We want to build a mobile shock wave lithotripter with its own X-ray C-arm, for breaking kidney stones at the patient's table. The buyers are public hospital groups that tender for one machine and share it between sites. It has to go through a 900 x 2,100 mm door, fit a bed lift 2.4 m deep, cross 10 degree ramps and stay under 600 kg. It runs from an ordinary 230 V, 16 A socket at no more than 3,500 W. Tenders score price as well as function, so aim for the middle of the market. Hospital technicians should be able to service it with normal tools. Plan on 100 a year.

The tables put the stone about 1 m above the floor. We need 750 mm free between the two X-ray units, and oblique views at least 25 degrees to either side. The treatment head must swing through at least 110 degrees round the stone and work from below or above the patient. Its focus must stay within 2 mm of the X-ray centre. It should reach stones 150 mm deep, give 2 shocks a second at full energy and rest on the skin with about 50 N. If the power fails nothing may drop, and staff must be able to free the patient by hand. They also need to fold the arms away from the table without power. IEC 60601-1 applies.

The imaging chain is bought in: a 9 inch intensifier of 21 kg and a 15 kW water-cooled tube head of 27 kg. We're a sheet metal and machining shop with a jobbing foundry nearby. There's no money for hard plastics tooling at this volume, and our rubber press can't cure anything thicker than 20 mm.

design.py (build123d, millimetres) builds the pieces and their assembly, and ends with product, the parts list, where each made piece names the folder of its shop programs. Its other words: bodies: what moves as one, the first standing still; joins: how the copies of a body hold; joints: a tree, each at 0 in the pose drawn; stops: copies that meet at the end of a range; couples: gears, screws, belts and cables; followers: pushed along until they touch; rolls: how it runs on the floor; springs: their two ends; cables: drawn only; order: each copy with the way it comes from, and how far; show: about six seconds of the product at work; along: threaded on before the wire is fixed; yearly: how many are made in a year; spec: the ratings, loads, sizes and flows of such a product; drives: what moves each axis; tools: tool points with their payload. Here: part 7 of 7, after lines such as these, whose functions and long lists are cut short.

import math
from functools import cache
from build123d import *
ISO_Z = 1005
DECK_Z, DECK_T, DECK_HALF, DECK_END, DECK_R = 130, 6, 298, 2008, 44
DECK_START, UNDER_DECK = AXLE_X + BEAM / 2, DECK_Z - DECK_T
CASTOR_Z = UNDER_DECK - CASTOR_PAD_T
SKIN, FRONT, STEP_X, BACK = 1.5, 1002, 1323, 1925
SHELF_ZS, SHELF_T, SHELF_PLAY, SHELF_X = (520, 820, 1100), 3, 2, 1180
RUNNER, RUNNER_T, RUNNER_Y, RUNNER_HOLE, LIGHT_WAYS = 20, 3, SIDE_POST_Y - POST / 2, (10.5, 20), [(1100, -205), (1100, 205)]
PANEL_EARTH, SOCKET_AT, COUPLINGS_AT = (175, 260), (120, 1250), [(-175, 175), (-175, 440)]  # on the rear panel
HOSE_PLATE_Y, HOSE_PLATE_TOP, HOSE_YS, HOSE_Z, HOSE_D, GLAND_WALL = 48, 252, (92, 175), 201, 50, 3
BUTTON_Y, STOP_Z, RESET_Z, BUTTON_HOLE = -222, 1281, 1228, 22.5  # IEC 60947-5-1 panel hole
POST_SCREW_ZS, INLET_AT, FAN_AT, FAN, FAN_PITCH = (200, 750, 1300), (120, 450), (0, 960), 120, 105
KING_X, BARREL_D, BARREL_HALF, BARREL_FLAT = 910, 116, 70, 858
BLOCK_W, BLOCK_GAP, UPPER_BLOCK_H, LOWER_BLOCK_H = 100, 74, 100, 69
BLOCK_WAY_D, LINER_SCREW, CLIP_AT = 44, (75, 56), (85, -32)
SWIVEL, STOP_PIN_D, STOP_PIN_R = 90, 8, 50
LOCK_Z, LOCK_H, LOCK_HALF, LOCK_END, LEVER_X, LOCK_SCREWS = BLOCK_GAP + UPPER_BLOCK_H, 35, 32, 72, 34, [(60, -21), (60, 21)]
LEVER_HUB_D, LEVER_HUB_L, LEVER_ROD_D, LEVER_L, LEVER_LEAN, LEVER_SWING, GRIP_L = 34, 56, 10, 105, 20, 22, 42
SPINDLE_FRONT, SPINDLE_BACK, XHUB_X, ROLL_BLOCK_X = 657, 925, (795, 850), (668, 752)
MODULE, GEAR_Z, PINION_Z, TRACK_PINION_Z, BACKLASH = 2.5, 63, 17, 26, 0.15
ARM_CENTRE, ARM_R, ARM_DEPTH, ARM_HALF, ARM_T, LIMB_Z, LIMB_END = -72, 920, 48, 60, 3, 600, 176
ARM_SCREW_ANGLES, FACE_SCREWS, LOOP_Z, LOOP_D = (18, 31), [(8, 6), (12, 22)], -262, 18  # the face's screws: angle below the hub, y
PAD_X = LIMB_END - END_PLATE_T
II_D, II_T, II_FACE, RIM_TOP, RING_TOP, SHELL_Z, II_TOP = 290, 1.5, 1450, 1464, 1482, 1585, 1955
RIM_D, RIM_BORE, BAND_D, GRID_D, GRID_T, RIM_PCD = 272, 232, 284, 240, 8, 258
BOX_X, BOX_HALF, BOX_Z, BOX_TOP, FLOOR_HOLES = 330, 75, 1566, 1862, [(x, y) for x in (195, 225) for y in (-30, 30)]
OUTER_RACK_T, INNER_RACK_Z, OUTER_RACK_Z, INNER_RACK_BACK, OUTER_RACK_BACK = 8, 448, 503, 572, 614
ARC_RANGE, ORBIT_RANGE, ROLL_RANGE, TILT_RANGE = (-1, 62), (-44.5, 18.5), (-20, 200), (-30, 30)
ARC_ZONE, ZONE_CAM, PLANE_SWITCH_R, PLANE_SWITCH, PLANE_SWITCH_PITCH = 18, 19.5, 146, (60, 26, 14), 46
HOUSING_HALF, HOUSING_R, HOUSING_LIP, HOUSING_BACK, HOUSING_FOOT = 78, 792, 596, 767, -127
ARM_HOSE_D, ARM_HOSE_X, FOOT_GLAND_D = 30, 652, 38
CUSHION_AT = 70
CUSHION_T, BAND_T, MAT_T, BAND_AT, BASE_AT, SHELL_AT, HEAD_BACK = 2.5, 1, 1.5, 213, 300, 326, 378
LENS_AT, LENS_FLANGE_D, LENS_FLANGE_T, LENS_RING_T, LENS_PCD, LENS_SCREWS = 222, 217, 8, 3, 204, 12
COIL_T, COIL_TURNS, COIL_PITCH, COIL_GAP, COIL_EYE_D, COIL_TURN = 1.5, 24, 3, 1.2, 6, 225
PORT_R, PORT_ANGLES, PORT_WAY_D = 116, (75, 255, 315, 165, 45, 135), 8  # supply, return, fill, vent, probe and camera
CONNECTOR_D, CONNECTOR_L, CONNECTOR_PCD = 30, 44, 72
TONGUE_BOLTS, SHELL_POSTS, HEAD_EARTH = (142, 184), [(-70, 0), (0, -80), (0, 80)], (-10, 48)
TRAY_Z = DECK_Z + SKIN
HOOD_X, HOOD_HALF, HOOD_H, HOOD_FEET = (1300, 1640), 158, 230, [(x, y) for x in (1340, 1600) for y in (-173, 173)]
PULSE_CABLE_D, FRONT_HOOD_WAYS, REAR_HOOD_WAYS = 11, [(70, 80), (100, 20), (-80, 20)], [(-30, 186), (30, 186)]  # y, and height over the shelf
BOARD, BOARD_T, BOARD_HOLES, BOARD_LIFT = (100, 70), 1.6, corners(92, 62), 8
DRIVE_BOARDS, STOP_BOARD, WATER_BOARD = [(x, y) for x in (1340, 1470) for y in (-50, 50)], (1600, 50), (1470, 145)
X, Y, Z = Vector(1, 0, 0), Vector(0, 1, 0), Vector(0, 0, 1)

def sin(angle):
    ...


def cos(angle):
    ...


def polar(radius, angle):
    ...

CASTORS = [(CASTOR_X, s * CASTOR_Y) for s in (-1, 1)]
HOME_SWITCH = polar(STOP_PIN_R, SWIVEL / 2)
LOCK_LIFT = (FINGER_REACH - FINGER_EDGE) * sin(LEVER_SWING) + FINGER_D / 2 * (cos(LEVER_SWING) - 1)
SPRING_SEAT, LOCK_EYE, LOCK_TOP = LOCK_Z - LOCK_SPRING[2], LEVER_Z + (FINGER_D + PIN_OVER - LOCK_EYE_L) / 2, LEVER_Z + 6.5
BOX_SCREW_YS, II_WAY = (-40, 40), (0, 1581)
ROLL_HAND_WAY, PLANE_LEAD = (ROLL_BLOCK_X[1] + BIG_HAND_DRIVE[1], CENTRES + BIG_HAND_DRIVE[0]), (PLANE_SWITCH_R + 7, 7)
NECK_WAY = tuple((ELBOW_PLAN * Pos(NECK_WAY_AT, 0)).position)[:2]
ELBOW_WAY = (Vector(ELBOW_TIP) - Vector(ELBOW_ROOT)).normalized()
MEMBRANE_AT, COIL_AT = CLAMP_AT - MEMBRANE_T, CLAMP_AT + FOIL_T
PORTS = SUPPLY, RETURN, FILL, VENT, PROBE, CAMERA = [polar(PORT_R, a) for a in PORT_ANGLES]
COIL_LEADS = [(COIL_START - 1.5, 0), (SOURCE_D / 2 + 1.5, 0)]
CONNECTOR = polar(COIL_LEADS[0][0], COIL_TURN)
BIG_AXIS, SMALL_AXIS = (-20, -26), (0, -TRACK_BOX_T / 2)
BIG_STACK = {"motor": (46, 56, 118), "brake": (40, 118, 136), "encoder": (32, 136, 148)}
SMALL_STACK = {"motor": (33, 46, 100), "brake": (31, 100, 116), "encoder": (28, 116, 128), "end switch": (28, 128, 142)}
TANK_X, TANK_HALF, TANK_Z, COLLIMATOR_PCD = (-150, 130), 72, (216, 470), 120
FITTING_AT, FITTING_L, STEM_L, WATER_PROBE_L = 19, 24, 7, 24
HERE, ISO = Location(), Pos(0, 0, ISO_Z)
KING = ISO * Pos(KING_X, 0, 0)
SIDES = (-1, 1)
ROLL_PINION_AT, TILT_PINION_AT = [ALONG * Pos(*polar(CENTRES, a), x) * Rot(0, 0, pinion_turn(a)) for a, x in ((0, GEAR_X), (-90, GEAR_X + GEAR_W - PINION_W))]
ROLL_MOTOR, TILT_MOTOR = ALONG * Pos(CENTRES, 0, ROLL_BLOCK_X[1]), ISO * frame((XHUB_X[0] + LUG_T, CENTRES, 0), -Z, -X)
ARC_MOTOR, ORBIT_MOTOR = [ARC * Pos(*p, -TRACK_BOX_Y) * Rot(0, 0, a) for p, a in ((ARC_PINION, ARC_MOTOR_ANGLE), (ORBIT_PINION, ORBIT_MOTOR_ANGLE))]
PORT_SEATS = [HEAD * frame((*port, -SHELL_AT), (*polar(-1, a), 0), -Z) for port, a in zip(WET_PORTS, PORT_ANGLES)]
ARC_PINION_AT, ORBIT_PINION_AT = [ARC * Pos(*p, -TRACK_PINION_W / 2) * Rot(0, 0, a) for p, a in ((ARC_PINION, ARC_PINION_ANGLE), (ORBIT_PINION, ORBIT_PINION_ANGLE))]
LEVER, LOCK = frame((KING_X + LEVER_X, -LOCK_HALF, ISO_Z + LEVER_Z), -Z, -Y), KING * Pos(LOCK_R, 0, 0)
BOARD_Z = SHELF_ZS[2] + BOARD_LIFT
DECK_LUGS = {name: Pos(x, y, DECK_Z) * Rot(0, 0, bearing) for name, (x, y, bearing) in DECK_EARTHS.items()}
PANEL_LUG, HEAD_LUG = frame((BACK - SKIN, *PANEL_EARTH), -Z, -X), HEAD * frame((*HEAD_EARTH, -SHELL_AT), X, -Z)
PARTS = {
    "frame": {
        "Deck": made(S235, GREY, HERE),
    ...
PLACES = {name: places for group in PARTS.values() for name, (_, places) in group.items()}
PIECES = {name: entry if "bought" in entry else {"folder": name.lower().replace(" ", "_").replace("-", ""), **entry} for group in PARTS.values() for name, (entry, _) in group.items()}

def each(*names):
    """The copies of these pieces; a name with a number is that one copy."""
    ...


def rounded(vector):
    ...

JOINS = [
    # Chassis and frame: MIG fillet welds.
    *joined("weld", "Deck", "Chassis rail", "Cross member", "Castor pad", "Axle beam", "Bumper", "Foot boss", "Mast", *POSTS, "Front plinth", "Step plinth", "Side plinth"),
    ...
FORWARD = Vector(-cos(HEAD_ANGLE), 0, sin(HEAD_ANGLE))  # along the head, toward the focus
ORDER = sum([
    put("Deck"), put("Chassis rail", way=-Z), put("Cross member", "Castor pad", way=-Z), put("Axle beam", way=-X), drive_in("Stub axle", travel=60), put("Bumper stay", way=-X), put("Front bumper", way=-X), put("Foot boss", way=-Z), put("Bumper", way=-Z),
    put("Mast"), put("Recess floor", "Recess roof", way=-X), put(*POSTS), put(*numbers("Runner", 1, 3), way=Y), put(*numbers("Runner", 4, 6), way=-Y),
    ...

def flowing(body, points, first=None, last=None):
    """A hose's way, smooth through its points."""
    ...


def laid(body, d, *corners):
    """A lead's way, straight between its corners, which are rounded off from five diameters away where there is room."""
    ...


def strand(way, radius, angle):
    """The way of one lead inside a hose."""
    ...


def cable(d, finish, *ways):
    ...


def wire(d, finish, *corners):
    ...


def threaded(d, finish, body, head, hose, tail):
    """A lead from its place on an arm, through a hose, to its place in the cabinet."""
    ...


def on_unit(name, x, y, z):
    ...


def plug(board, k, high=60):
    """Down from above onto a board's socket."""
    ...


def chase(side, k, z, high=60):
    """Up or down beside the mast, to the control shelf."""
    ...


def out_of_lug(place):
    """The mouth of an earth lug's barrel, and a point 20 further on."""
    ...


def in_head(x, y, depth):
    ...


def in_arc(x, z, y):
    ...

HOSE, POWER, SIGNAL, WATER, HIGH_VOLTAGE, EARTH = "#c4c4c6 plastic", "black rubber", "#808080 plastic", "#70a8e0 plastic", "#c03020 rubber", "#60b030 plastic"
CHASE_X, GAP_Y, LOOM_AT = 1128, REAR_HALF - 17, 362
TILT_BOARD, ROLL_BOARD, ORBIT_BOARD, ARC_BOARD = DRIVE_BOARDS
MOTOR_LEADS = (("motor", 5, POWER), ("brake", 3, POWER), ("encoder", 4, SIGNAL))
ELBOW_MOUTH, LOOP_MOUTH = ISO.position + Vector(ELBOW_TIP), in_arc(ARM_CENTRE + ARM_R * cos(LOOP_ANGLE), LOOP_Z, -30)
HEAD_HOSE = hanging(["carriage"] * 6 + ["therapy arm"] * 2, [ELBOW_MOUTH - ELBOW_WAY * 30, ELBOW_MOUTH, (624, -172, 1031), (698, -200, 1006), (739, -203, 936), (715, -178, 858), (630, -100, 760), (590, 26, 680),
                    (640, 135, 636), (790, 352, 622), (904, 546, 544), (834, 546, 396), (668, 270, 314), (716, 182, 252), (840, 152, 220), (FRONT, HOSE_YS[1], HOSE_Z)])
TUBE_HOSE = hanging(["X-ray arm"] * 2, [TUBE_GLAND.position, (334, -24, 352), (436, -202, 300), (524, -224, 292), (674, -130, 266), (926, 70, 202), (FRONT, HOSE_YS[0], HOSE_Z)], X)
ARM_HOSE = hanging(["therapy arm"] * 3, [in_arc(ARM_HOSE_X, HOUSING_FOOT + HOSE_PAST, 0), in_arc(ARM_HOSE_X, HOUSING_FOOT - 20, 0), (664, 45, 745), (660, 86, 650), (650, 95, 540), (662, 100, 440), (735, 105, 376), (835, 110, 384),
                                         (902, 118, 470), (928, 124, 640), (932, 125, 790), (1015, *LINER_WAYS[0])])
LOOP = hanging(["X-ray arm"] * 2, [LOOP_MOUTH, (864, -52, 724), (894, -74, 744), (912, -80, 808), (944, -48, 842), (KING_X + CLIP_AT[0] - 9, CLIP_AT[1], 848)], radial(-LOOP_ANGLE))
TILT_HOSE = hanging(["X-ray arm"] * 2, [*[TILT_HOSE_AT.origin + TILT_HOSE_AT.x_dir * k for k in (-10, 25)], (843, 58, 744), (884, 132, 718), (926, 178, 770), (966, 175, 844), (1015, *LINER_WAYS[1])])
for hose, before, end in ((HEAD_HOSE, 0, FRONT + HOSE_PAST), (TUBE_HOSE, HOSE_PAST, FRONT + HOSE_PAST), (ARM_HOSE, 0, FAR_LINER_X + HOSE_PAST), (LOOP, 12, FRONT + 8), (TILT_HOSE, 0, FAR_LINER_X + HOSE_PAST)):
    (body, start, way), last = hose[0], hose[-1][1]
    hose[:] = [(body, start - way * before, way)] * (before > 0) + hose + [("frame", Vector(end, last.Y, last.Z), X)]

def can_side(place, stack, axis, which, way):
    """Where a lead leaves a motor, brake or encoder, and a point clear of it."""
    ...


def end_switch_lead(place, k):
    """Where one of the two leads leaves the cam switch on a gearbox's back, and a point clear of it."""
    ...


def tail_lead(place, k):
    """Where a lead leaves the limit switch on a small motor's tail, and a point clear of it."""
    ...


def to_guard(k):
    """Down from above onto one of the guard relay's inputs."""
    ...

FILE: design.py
def head_leads():
    """Each ends in a plug or a self-sealing fitting under the head's shell, so that the head comes off alone."""
    neck = flowing("carriage", [in_arc(NECK_WAY[0] - 6, NECK_WAY[1] - 3, -46), in_arc(*NECK_WAY, -71), ELBOW_MOUTH - ELBOW_WAY * 100], -Y, ELBOW_WAY)
    lanes = iter([(7.6, a) for a in (0, 90, 180, 270)] + [(13, a) for a in (45, 135, 225, 315)] + [(14.5, a) for a in (22, 68, 112, 158, 202, 248)])

    def lead(d, finish, head, tail):
        way = strand(neck + HEAD_HOSE, *next(lanes))
        return threaded(d, finish, "carriage", [*head, way[0][1] + Y * 24], way, tail)

    def to_neck(lane):
        return [in_head(88, lane, LOOM_AT), in_head(140, lane, LOOM_AT - 1), in_head(205, lane - 27, LOOM_AT - 6)]

    def from_port(port, depth, lane):
        return [in_head(*port, depth), in_head(*port, LOOM_AT), *to_neck(lane)]

    def from_fitting(k, lane):
        return [*[in_head(*polar(r, PORT_ANGLES[k]), depth) for r, depth in ((PORT_R - FITTING_L, SHELL_AT + FITTING_AT), (76, SHELL_AT + FITTING_AT), (60, LOOM_AT))], *to_neck(lane)]

    def to_computer(k, y):
        return [*chase(1, k, 260, 130), on_unit("Computer", -60, y, 138), on_unit("Computer", -60, y, 80)]

    def orbit_lead(k):
        which, d, finish = MOTOR_LEADS[k]
        return lead(d, finish, can_side(ORBIT_MOTOR, SMALL_STACK, SMALL_AXIS, which, -Y)[:2 if k else 1], [*chase(1, 13 + k, 260), *plug(ORBIT_BOARD, 5 + k)])

    inner, outer = [polar(r, COIL_TURN) for r, _ in COIL_LEADS]
    return [lead(PULSE_CABLE_D, HIGH_VOLTAGE, [in_head(CONNECTOR[0] + CONNECTOR_D / 2, CONNECTOR[1], LOOM_AT - 1), in_head(30, CONNECTOR[1], LOOM_AT - 1), *to_neck(0)],
                 [(1110, HOSE_YS[1], HOSE_Z), (1110, 160, 600), on_unit("Pulse switch", -170, 0, 80), on_unit("Pulse switch", -36, 0, 80)]),
            lead(10, WATER, from_fitting(0, 11.5), [(1130, 82, 200), on_unit("Valve block", -150, -8, 40), on_unit("Valve block", -110, -8, 40), on_unit("Valve block", -68, -8, 28)]),
            lead(10, WATER, from_fitting(1, -11.5), [(1130, 180, 215), on_unit("Pressure valve", -140, 25, 130), on_unit("Pressure valve", -6, 0, 130), on_unit("Pressure valve", -6, 0, 80)]),
            lead(10, WATER, from_fitting(2, -22.5), [(1110, 155, 190), on_unit("Relief valve", -90, 0, 40), on_unit("Relief valve", -55, 0, 40), on_unit("Relief valve", -23, 0, 28)]),
            lead(6, WATER, from_fitting(3, 20), [(1130, 102, 190), on_unit("Valve block", -150, 12, 40), on_unit("Valve block", -110, 12, 40), on_unit("Valve block", -68, 12, 28)]),
            orbit_lead(0), orbit_lead(2), lead(4, SIGNAL, from_port(CAMERA, LENS_AT + 8, 25), to_computer(12, 60)), orbit_lead(1),
            lead(3, SIGNAL, from_port(PROBE, SHELL_AT + WATER_PROBE_L, 29), to_computer(18, 45)),
            *[lead(3, SIGNAL, tail_lead(ORBIT_MOTOR, k), [*chase(1, 16 + k, 260), *plug(ORBIT_BOARD, 8 + k)]) for k in (0, 1)],
            lead(3, EARTH, [*out_of_lug(HEAD_LUG), in_head(HEAD_EARTH[0] + 37, HEAD_EARTH[1], LOOM_AT), *to_neck(-29.5)], [(1075, 175, 170), *out_of_lug(DECK_LUGS["head"])[::-1]]),
            lead(2.5, SIGNAL, [*[in_head(*polar(136, -23), depth) for depth in (BASE_AT - 20, LOOM_AT - 7)], in_head(150, -40, LOOM_AT - 8), in_head(215, -38, LOOM_AT - 14)], [*chase(1, 26, 260, 130), *to_guard(0)]),
            # The coil's inner end goes to the socket's core, its outer end to the screen.
            cable(5, HIGH_VOLTAGE, laid("carriage", 5, in_head(*inner, COIL_AT + COIL_T), in_head(*inner, SHELL_AT))),
            cable(5, POWER, laid("carriage", 5, in_head(*outer, COIL_AT + COIL_T), in_head(*outer, SHELL_AT + 18), in_head(*polar(COIL_LEADS[0][0] + CONNECTOR_D / 2, COIL_TURN), SHELL_AT + 18)))]


def housing_leads():
    def lead(k, d, finish, head, tail):
        way = strand(ARM_HOSE, 9.5, 30 * k)
        x, y = 643 + 6 * (k % 2), 6 * (k // 2) - 15
        return threaded(d, finish, "therapy arm", [*head, in_arc(x + 28, 150, y), in_arc(x + 12, 80, y), in_arc(x, 45, y), in_arc(x, -40, y), way[0][1] + Z * 20], way, tail)

    def to_board(k, board, socket):
        return [*chase(1, k if k < 8 else k + 12, 915), *plug(board, socket)]

    def from_tail(k):
        return [*tail_lead(ARC_MOTOR, k), in_arc(680 + 4 * k, 285, -22)]

    plane = [in_arc(x, z, y) for x, z, y in ((HOUSING_BACK, *PLANE_LEAD), (758, *PLANE_LEAD), (757, 170, -12), (700, 172, -12))]
    return [*[lead(k, d, finish, can_side(ARC_MOTOR, SMALL_STACK, SMALL_AXIS, which, -Y) + [in_arc(672 + 5 * k, 270, -16)], to_board(k, ARC_BOARD, 5 + k)) for k, (which, d, finish) in enumerate(MOTOR_LEADS)],
            *[lead(3 + k, d, finish, can_side(ROLL_MOTOR, BIG_STACK, BIG_AXIS, which, -X), to_board(3 + k, ROLL_BOARD, 5 + k)) for k, (which, d, finish) in enumerate(MOTOR_LEADS)],
            *[lead(6 + k, 3, SIGNAL, from_tail(k), to_board(6 + k, ARC_BOARD, 8 + k)) for k in (0, 1)],
            *[lead(8 + k, 3, SIGNAL, end_switch_lead(ROLL_MOTOR, k), to_board(8 + k, ROLL_BOARD, 8 + k)) for k in (0, 1)],
            *[lead(10 + k, 3, SIGNAL, head, [*chase(1, 24 + k, 915, 130), *to_guard(2 + k)]) for k, head in enumerate((from_tail(2), plane))]]


def xray_leads():
    loops = [strand(LOOP, radius, a) for radius, a in ((3.5, 0), (3.5, 180), (5, 90))]

    def down_the_arm(k, loop):
        mid, y = ARM_R - ARM_DEPTH / 2 + 7 * k, -30
        bow = [in_arc(ARM_CENTRE + mid * cos(a), mid * sin(a), y) for a in (37, 30, 22, 14, 8)]
        hub = [in_arc(XHUB_X[1] - 22 + 9 * k, z, y) for y, z in ((-43, 68), (-60, 36), (-66, 0), (-60, -36), (-43, -68))]
        return [(PAD_X - 18, 8 * k - 4, II_WAY[1]), (605, 8 * k - 4, II_WAY[1]), *bow, *hub, in_arc(ARM_CENTRE + 888 * cos(9), -888 * sin(9), y + 7 * k), loop[0][1] - loop[0][2] * 33]

    heads = ([(124, -4, 1616), (146, -4, 1620)], [(28, -28, 1895), (90, -90, 1895), (90, -90, 1628), (128, -40, 1622), (146, 4, 1622)])
    ends_at = ([on_unit("Power supply", -60, 0, 128), on_unit("Power supply", -60, 0, 70)], [on_unit("Computer", -60, -60, 138), on_unit("Computer", -60, -60, 80)])
    leads = [threaded(5, finish, "X-ray arm", [*heads[k], *down_the_arm(k, loops[k])], loops[k], [(1047, CLIP_AT[1], 848), (1047, -100 - 12 * k, 848), *chase(-1, 5 * k, 848, 120 + 10 * k), *ends_at[k]]) for k, finish in enumerate((POWER, SIGNAL))]
    leads.append(threaded(2.5, SIGNAL, "X-ray arm", [*[(BAND_D / 2 + 1.5, 0, z) for z in (RIM_TOP, BOX_Z)], *down_the_arm(0.5, loops[2])], loops[2],
                          [(1047, CLIP_AT[1], 848), (1047, -106, 856), *chase(-1, 7, 856, 130), *to_guard(1)]))
    tilt = [(d, finish, can_side(TILT_MOTOR, BIG_STACK, BIG_AXIS, which, X)) for which, d, finish in MOTOR_LEADS] + [(3, SIGNAL, end_switch_lead(TILT_MOTOR, k) + [(876, 100, 900)]) for k in (0, 1)]
    for k, (d, finish, head) in enumerate(tilt):
        way = strand(TILT_HOSE, 4.5, 72 * k)
        leads.append(threaded(d, finish, "X-ray arm", [*head, (856, 66, 858), way[0][1] - way[0][2] * 14], way, [*chase(1, (8, 9, 10, 22, 23)[k], 915), *plug(TILT_BOARD, 5 + k)]))
    tails = [(12, HIGH_VOLTAGE, [(1110, 110, 290), (1130, 184, 465), (1440, 184, 465), (1600, GAP_Y + 2, 465), (1600, GAP_Y, 890), on_unit("X-ray inverter", -100, 160, 70)]),
             *[(8, WATER, [(1150, 130 + 16 * k, 300), on_unit("Cooler", -75, 35 + 16 * k, 168)]) for k in (0, 1)],
             (5, SIGNAL, [(1090, 92, 230), *chase(1, 11, 300, 130), on_unit("Computer", -60, 30, 138), on_unit("Computer", -60, 30, 80)]),
             (4, EARTH, [(1090, 100, 150), (1160, 180, 140), *out_of_lug(DECK_LUGS["tube"])[::-1]])]
    for k, (d, finish, tail) in enumerate(tails):
        way = strand(TUBE_HOSE, 11 * (k < 4), 90 * k)
        leads.append(threaded(d, finish, "X-ray arm", [(PAD_X, way[0][1].Y, way[0][1].Z - 4)], way, tail))
    return leads + [cable(4, SIGNAL, laid("X-ray arm", 4, (95, 0, TANK_Z[1]), (95, 0, 520), (50, 0, 520)))]


def arch(d, finish, a, b, z):
    """From the top of one unit over to the top of another."""
    return wire(d, finish, a, (a.X, a.Y, z), (b.X, b.Y, z), b)


def to_socket(d, finish, start, board, k, high=60):
    return wire(d, finish, start, (start.X, start.Y, BOARD_Z + high), *plug(board, k, high))


def between_boards(d, finish, first, j, second, k):
    return wire(d, finish, *plug(first, j, 45)[::-1], *plug(second, k, 45))

def water_lead(k, end, socket):
    return wire(5, POWER, end, (end.X, end.Y, 455 + 6 * k), *chase(-1, 8 + k, 455 + 6 * k, 90), *plug(WATER_BOARD, socket, 90))


def down_the_gap(d, finish, start, end, side):
    """Between two shelves, in the gap behind a vent panel."""
    return wire(d, finish, start, (start.X, side * GAP_Y, start.Z), (end.X, side * GAP_Y, end.Z), end)


INLET_BACK = Vector(BACK - 85, *INLET_AT)
# Rails. 230 V 16 A: inlet (filter, breaker) > isolation transformer > power supply, and through the contactor > charger and X-ray inverter.
#   24 V 25 A, unswitched: computer 2.5 A, intensifier and camera 1 A, fan, stop board 1 A.
#   24 V through the contactor: water board 8 A, and the four drive boards, 3.5 A peak for tilt and roll, 2.1 A for arc and orbit; one or two axes run at a time.
#   400 V: energy store > store isolator (fuse, contact, bleeder) > X-ray inverter. Open, the isolator bleeds the store below 60 V in 25 s.
#   Earth: inlet > deck, and from screws of their own in the deck to rear panel, tube unit and head, whose base earths the membrane. The units are earthed by their mains leads,
#   the shelves by serrated washers under their screws. The other panels are earthed through bare spots under their screws, not by leads
#   20 kV: charger > pulse capacitor > pulse switch > coaxial cable in the head hose (0.1 uH a metre) > pulse connector > coil; the dump resistor lies across the capacitor.
# Each drive board has the H bridge for its motor (0.2 Ohm, 1.9 W at the rated 3.05 A), the switch for its brake, and inputs for its RS-422 encoder and its two limit switches.
#   Tilt: tilt hose. Roll and arc: arm hose. Orbit: head hose. The boards hang on one RS-485 line from the computer.
# An axis moves only while a key on the hand control is held: its own core runs from the socket in the rear panel along the bus, wakes the bridges and feeds the brakes.
# The stop button's two contacts feed the stop board's two relays; these drop the contactor (motors, pump and heater off, brakes on, cushion draining),
#   the store isolator and the inverter's enable input (no X-rays), and the dump relay.
#   The reset button draws them in again; the home switch frees firing only with the swivel at its stop.
# The guard relay's contact lies in the holding circuit of both relays, and opens it without any software:
#   when the intensifier's contact ring or the head's contact mat is touched, or loses its lead;
#   when the home switch, looped through from the stop board, sees the swivel leave its stop: no drive can tilt or roll a folded arm into the cabinet;
#   and when the arc's third cam is open (above ZONE_CAM) while the plane switch sees the C-arm. The computer halts the arc at ARC_ZONE before that, so the cam only backs it up.
#   While the reset button is held, the other axes can be driven back; it doesn't bridge the home switch. Without power, a key in its gearmotor's hand drive winds an axis back.
# The water board switches the pumps, heater, valves, cooler and lights, and reads the tank's level. The computer reads the head's probe and the pressure switch, and stops firing at 40 C or without pressure on the membrane.
# Source: tank > pump > degasser > valve block > source chamber > pressure valve > cooler > tank. At 3 l/min the return's 8 mm bore takes 0.06 bar, and 300 W warm the water by 1.4 K.
#   The pressure valve keeps 0.25 bar (head over the table) to 0.32 bar (under it) on the membrane, which so lies on the coil; with the return shut, the pump's bypass opens at 0.8 bar.
# Cushion: valve block > relief valve > fill port, and vent port > valve block > tank. No coolant runs through it, so its pressure is free to set, from slack up to the relief valve's:
#   0.13 bar in the cabinet, which is 0.05 bar or 95 N on the face at the least height of the head. The orifice lets in 1 l/min, and the relief valve spills 5 into the tank.
# The tank breathes through its filter, and has room for the cushion's 5.3 l; it is filled and drained at the two couplings in the rear panel.
CABLES = [
    *[cable(d, HOSE, way) for d, way in ((HOSE_D, HEAD_HOSE), (HOSE_D, TUBE_HOSE), (ARM_HOSE_D, ARM_HOSE), (LOOP_D, LOOP), (LOOP_D, TILT_HOSE))],  # corrugated hoses, drawn smooth
    *head_leads(), *housing_leads(), *xray_leads(),
    # Mains
    wire(9, POWER, INLET_BACK + Z * 10, (1765, 120, 465), on_unit("Transformer", 0, 20, 335), on_unit("Transformer", 0, 20, 280)),
    wire(4, EARTH, INLET_BACK + Vector(0, 14, -20), (1810, 134, 430), (1810, 205, 430), (1810, 205, DECK_Z + 3.4), out_of_lug(DECK_LUGS["mains"])[0]),
    wire(4, EARTH, *out_of_lug(DECK_LUGS["panel"]), (1882, PANEL_EARTH[0], 223), *out_of_lug(PANEL_LUG)[::-1]),
    down_the_gap(7, POWER, on_unit("Transformer", 0, -75, 270), on_unit("Power supply", -10, -58, 40), -1),
    down_the_gap(9, POWER, on_unit("Transformer", -90, -85, 150), on_unit("Contactor", 14, -48, 25), -1),
    down_the_gap(9, POWER, on_unit("Contactor", -14, -48, 25), on_unit("X-ray inverter", -120, -160, 80), -1),
    down_the_gap(7, POWER, on_unit("Contactor", 0, -48, 48), on_unit("Charger", -60, -155, 80), -1),
    *[arch(10, finish, on_unit("Energy store", -80, 15 * s, 200), on_unit("Store isolator", 0, 15 * s, 130), 1063) for s, finish in zip(SIDES, (HIGH_VOLTAGE, POWER))],
    *[arch(10, finish, on_unit("Store isolator", 0, 40 * s, 130), on_unit("X-ray inverter", -100, 52 * s, 190), 1063) for s, finish in zip(SIDES, (HIGH_VOLTAGE, POWER))],
    # Pulse circuit
    *[wire(d, finish, on_unit("Charger", -76, 8 * s, 186), *[(HOOD_X[1] + x, y, SHELF_ZS[0] + z) for x in (20, -20)], on_unit("Pulse capacitor", 12, 76 * s, 168))
      for s, (y, z), d, finish in zip(SIDES, REAR_HOOD_WAYS, (PULSE_CABLE_D, 5), (HIGH_VOLTAGE, POWER))],
    arch(5, POWER, on_unit("Pulse switch", 0, 24, 130), on_unit("Pulse capacitor", 4, 84, 175), 715),
    arch(5, HIGH_VOLTAGE, on_unit("Pulse capacitor", -6, -76, 175), on_unit("Pulse switch", 0, 0, 160), 730),
    arch(5, HIGH_VOLTAGE, on_unit("Pulse capacitor", -6, -85, 175), on_unit("Dump resistor", -20, 0, 160), 720),
    arch(5, POWER, on_unit("Pulse capacitor", -6, 80, 175), on_unit("Dump resistor", 22, 0, 110), 724),
    # 24 V, stop circuit and bus
    arch(6, POWER, on_unit("Power supply", 40, 30, 70), on_unit("Computer", 40, -60, 80), 1215),
    arch(7, POWER, on_unit("Power supply", -60, 30, 70), on_unit("Contactor", 12, 12, 88), 1225),
    wire(4, POWER, on_unit("Power supply", 86, 30, 40), (1888, -85, 1140), (1888, -GAP_Y + 26, 1140), (1870, -GAP_Y, 1120), (1870, -GAP_Y, 1050), (1870, -50, 1050), (1911, -50, 1050), (1911, -50, FAN_AT[1] + FAN / 2)),
    *[to_socket(6, POWER, on_unit("Contactor", -12, 12 * k - 18, 88), board, 0, 110) for k, board in enumerate(DRIVE_BOARDS)],
    to_socket(4, POWER, on_unit("Power supply", -75, 45, 70), STOP_BOARD, 0, 100), to_socket(6, POWER, on_unit("Contactor", 12, -12, 88), WATER_BOARD, 0, 120),
    to_socket(4, POWER, on_unit("Contactor", 12, 38, 60), STOP_BOARD, 5, 80), to_socket(4, SIGNAL, on_unit("Computer", -75, -30, 80), STOP_BOARD, 7, 100),
    arch(4, POWER, on_unit("Power supply", -75, -30, 70), on_unit("Guard relay", 15, -18, 70), 1215), to_socket(4, POWER, on_unit("Guard relay", -15, -18, 70), STOP_BOARD, 4, 120),
    *[wire(4, SIGNAL, (FRONT + 44, BUTTON_Y, z), (1110, BUTTON_Y, z), *plug(STOP_BOARD, k, z - BOARD_Z)) for k, z in ((1, STOP_Z), (2, RESET_Z))],
    wire(3, SIGNAL, *[(KING_X + HOME_SWITCH[0], HOME_SWITCH[1], z) for z in (ISO_Z - BLOCK_GAP - 37, 840)], (1053, HOME_SWITCH[1], 840), (1053, -124, 840), *chase(-1, 14, 840, 75), *plug(STOP_BOARD, 3, 75)),
    wire(3, SIGNAL, *plug(STOP_BOARD, 3, BOARD_LIFT + 122)[::-1], *to_guard(4)),
    wire(4, POWER, on_unit("Dump resistor", -42, 0, 20), on_unit("Dump resistor", -120, 0, 20), *chase(-1, 2, 540, 75), *plug(STOP_BOARD, 6, 75)),
    wire(4, POWER, on_unit("Store isolator", -32, -40, 60), *chase(-1, 3, 880, 85), *plug(STOP_BOARD, 8, 85)),
    wire(4, SIGNAL, on_unit("X-ray inverter", -60, 160, 80), *[(1640, GAP_Y, z) for z in (SHELF_ZS[1] + 80, BOARD_Z + 70)], *plug(STOP_BOARD, 9, 70)),
    wire(4, SIGNAL, on_unit("Pulse switch", -42, 30, 20), on_unit("Pulse switch", -120, 30, 20), *chase(1, 19, 540, 140), on_unit("Computer", -60, 0, 148), on_unit("Computer", -60, 0, 80)),
    *[down_the_gap(5, SIGNAL, on_unit("Computer", x, 98, 40), end, 1) for x, end in ((-40, on_unit("X-ray inverter", 35, 160, 80)), (40, on_unit("Charger", 45, 155, 80)))],
    to_socket(4, SIGNAL, on_unit("Computer", -75, 80, 80), WATER_BOARD, 1, 115), to_socket(4, SIGNAL, on_unit("Computer", -75, -10, 80), ARC_BOARD, 2, 115),
    *[between_boards(4, SIGNAL, a, 1, b, 2) for a, b in ((ARC_BOARD, ORBIT_BOARD), (ORBIT_BOARD, TILT_BOARD), (TILT_BOARD, ROLL_BOARD))],
    wire(6, SIGNAL, (BACK - 44, *SOCKET_AT), (1835, *SOCKET_AT), on_unit("Computer", 60, 50, 80)),
    wire(4, SIGNAL, (BACK - 44, SOCKET_AT[0] - 6, SOCKET_AT[1]), (1800, SOCKET_AT[0] - 6, SOCKET_AT[1]), *plug(ROLL_BOARD, 3, SOCKET_AT[1] - BOARD_Z)),
    # Water units and lights
    *[water_lead(k, on_unit(name, *spot), socket) for k, (name, spot, socket) in enumerate((
        ("Water pump", (-30, 0, 57), 5), ("Vacuum pump", (-30, 0, 49), 6), ("Degasser", (-8, -8, 250), 7), ("Valve block", (-27, 0, 78), 8), ("Cooler", (-50, 0, 250), 9), ("Water tank", (-55, -50, 320), 2)))],
    *[wire(3, POWER, (x, s * 234, UNDER_DECK - 4), (x, s * 234, 102), (x, y, 102), (x, y, BOARD_Z + 80), *plug(WATER_BOARD, socket, 80)) for (x, y), s, socket in zip(LIGHT_WAYS, SIDES, (3, 4))],
    wire(10, WATER, on_unit("Water tank", -75, -50, 40), on_unit("Water pump", 60, 0, 40)),
    arch(10, WATER, on_unit("Water pump", 38, 0, 70), on_unit("Degasser", 0, -24, 230), 420), arch(8, WATER, on_unit("Vacuum pump", 34, 0, 110), on_unit("Degasser", 24, 0, 230), 400),
    arch(10, WATER, on_unit("Degasser", 0, 24, 230), on_unit("Valve block", -54, 0, 78), 410),
    wire(10, WATER, on_unit("Relief valve", 23, 0, 28), on_unit("Relief valve", 52, 0, 28), on_unit("Valve block", -18, 20, 28)),
    wire(10, WATER, on_unit("Valve block", 68, 0, 28), on_unit("Valve block", 98, 0, 28), on_unit("Water tank", -102, 60, 28), on_unit("Water tank", -75, 60, 28)),
    wire(10, WATER, on_unit("Pressure valve", 23, 0, 28), *[on_unit("Pressure valve", 56, 0, z) for z in (28, 345)], *[on_unit("Cooler", -45, 50, z) for z in (345, 300)]),
    arch(10, WATER, on_unit("Cooler", 45, 45, 300), on_unit("Water tank", 45, 50, 320), 494),
    wire(3, SIGNAL, *[on_unit("Pressure valve", 15, 0, z) for z in (64, 200)], *chase(1, 27, TRAY_Z + 200, 130), on_unit("Computer", -60, 75, 138), on_unit("Computer", -60, 75, 80)),
    arch(10, WATER, on_unit("Relief valve", 0, 6, 80), on_unit("Water tank", -55, 50, 320), 494),
    *[wire(10, WATER, on_unit("Water tank", 75, -60, z - TRAY_Z), on_unit("Water tank", 130, -60, z - TRAY_Z), (1690, y, z), (BACK - 44, y, z)) for y, z in COUPLINGS_AT],
]


def hinge(name, on, moves, place, way=None, **more):
    return {"name": name, "type": "hinge", "on": on, "moves": moves, "at": rounded(place.position), "axis": rounded(way or Plane(place).z_dir), **more}


product = {
    "name": "Mobile shock wave lithotripter with X-ray C-arm",
    "yearly": 100,
    "pieces": PIECES,
    "bodies": {body: each(*pieces) for body, pieces in PARTS.items()},
    "joins": JOINS,
    "joints": [
        hinge("swivel", "frame", "knuckle", KING, -Z, range=[0, SWIVEL], holds_by=["Lock bolt-1", "Knuckle-1"], after={"lock lever": LEVER_SWING}),
        hinge("lock lever", "frame", "lever", LEVER, range=[0, LEVER_SWING], holds_by="hand"),
        {**hinge("lock bolt", "frame", "lock bolt", LOCK * Pos(0, 0, SPRING_SEAT), range=[0, round(LOCK_LIFT, 2)]), "type": "slide"},
        hinge("tilt", "knuckle", "X-ray arm", ISO * Pos(sum(XHUB_X) / 2, 0, 0), X, range=list(TILT_RANGE)),
        hinge("arm roll", "knuckle", "therapy arm", ISO * Pos(sum(ROLL_BLOCK_X) / 2, 0, 0), X, range=list(ROLL_RANGE)),
        hinge("arc", "therapy arm", "rail", ISO, -Y, range=list(ARC_RANGE), after={"tilt": TILT_RANGE[1]}),
        hinge("orbit", "rail", "carriage", ISO, -Y, range=list(ORBIT_RANGE)),
        hinge("tilt pinion", "X-ray arm", "tilt pinion", TILT_PINION_AT), hinge("roll pinion", "therapy arm", "roll pinion", ROLL_PINION_AT),
        hinge("arc pinion", "therapy arm", "arc pinion", ARC_PINION_AT), hinge("orbit pinion", "carriage", "orbit pinion", ORBIT_PINION_AT),
        *[hinge(f"{side} wheel", "frame", f"{side} wheel", PLACES[f"{side.title()} wheel"][0], Y) for side in ("near", "far")],
        *[hinge(f"{side} castor swivel", "frame", f"{side} fork", Pos(*p, CASTOR_Z - 15)) for side, p in zip(("near", "far"), CASTORS)],
        *[hinge(f"{side} castor", f"{side} fork", f"{side} castor", PLACES[f"{side.title()} castor wheel"][0], Y) for side in ("near", "far")],
    ],
    "stops": [{"joint": "swivel", "at": angle, "between": ["Stop pin-1", "Lower block-1"]} for angle in (0, SWIVEL)]
             + [{"joint": "lock bolt", "at": lift, "between": ["Lock bolt-1", other]} for lift, other in ((0, "Knuckle-1"), (round(LOCK_LIFT, 2), "Lever bracket-1"))],
    "followers": [{"joint": "lock bolt", "between": ["Lock bolt-1", "Lever finger-1"], "toward": -1}],
    "springs": [{"copy": "Lock spring-1", **{end: [body, rounded((LOCK * Pos(0, 0, z)).position)] for end, body, z in (("from", "frame", LOCK_Z), ("to", "lock bolt", SPRING_SEAT))}}],
    "couples": [
        {"follows": "tilt pinion", "drive": "tilt", "ratio": GEAR_Z / PINION_Z, "between": ["Tilt pinion-1", "Fixed gear-1"]},
        {"follows": "roll pinion", "drive": "arm roll", "ratio": GEAR_Z / PINION_Z, "between": ["Roll pinion-1", "Fixed gear-1"]},
        {"follows": "arc pinion", "drive": "arc", "ratio": -OUTER_RACK_Z / TRACK_PINION_Z, "between": ["Arc pinion-1", "Outer rack-1"]},
        {"follows": "orbit pinion", "drive": "orbit", "ratio": -INNER_RACK_Z / TRACK_PINION_Z, "between": ["Orbit pinion-1", "Inner rack-1"]},
    ],
    # Rated: the gearmotor's 55 or 9.6 N m, times the tooth ratio, less 3% for the mesh. Peak: its 63 or 12 N m at the board's limit of 3.5 or 2.1 A. Speed: 3000 rpm at the motor.
    "drives": [{"joint": joint, "by": [f"{axis} gearbox-1", f"{axis} shaft-1"], "rated": rated, "peak": peak, "speed": speed, "brake": True}
               for joint, axis, rated, peak, speed in (("tilt", "Tilt", 195, 225, 4.8), ("arm roll", "Roll", 195, 225, 4.8), ("arc", "Arc", 180, 225, 2.9), ("orbit", "Orbit", 160, 200, 3.2))],
    "tools": [{"on": "Cushion-1", "at": rounded(ISO.position - FORWARD * CUSHION_AT), "payload_kg": 5}],  # the push of the cushion on the patient
    "rolls": {"along": [1, 0, 0], "wheels": [[f"{side} {wheel}", f"{side.title()} {piece}-1"] for side in ("near", "far") for wheel, piece in (("wheel", "wheel"), ("castor", "castor wheel"))]},
    "cables": CABLES,
    "order": ORDER,
    "show": [{"move": {"tilt": -30}, "seconds": 0.7}, {"move": {"tilt": 30}, "seconds": 0.9}, {"move": {"tilt": 0, "orbit": 14, "arc": ARC_ZONE - 2}, "seconds": 1}, {"move": {"orbit": -20}, "seconds": 0.8},
             {"move": {"arm roll": 180, "orbit": 0, "arc": 0}, "seconds": 1.8}, {"move": {"arm roll": 0}, "seconds": 1.4}],
    "spec": {"grams": 480000, "volts": 230, "watts": 3500,
             "flows": [{"of": "water", "bar": bar, "bore": bore, **{end: rounded((seat * Pos(FITTING_L - 4, 0, FITTING_AT)).position) for end, seat in zip(("in", "out"), seats)}}
                       for bar, bore, seats in ((0.35, 5, PORT_SEATS[:2]), (0.06, 3, PORT_SEATS[2:4]))]},
}
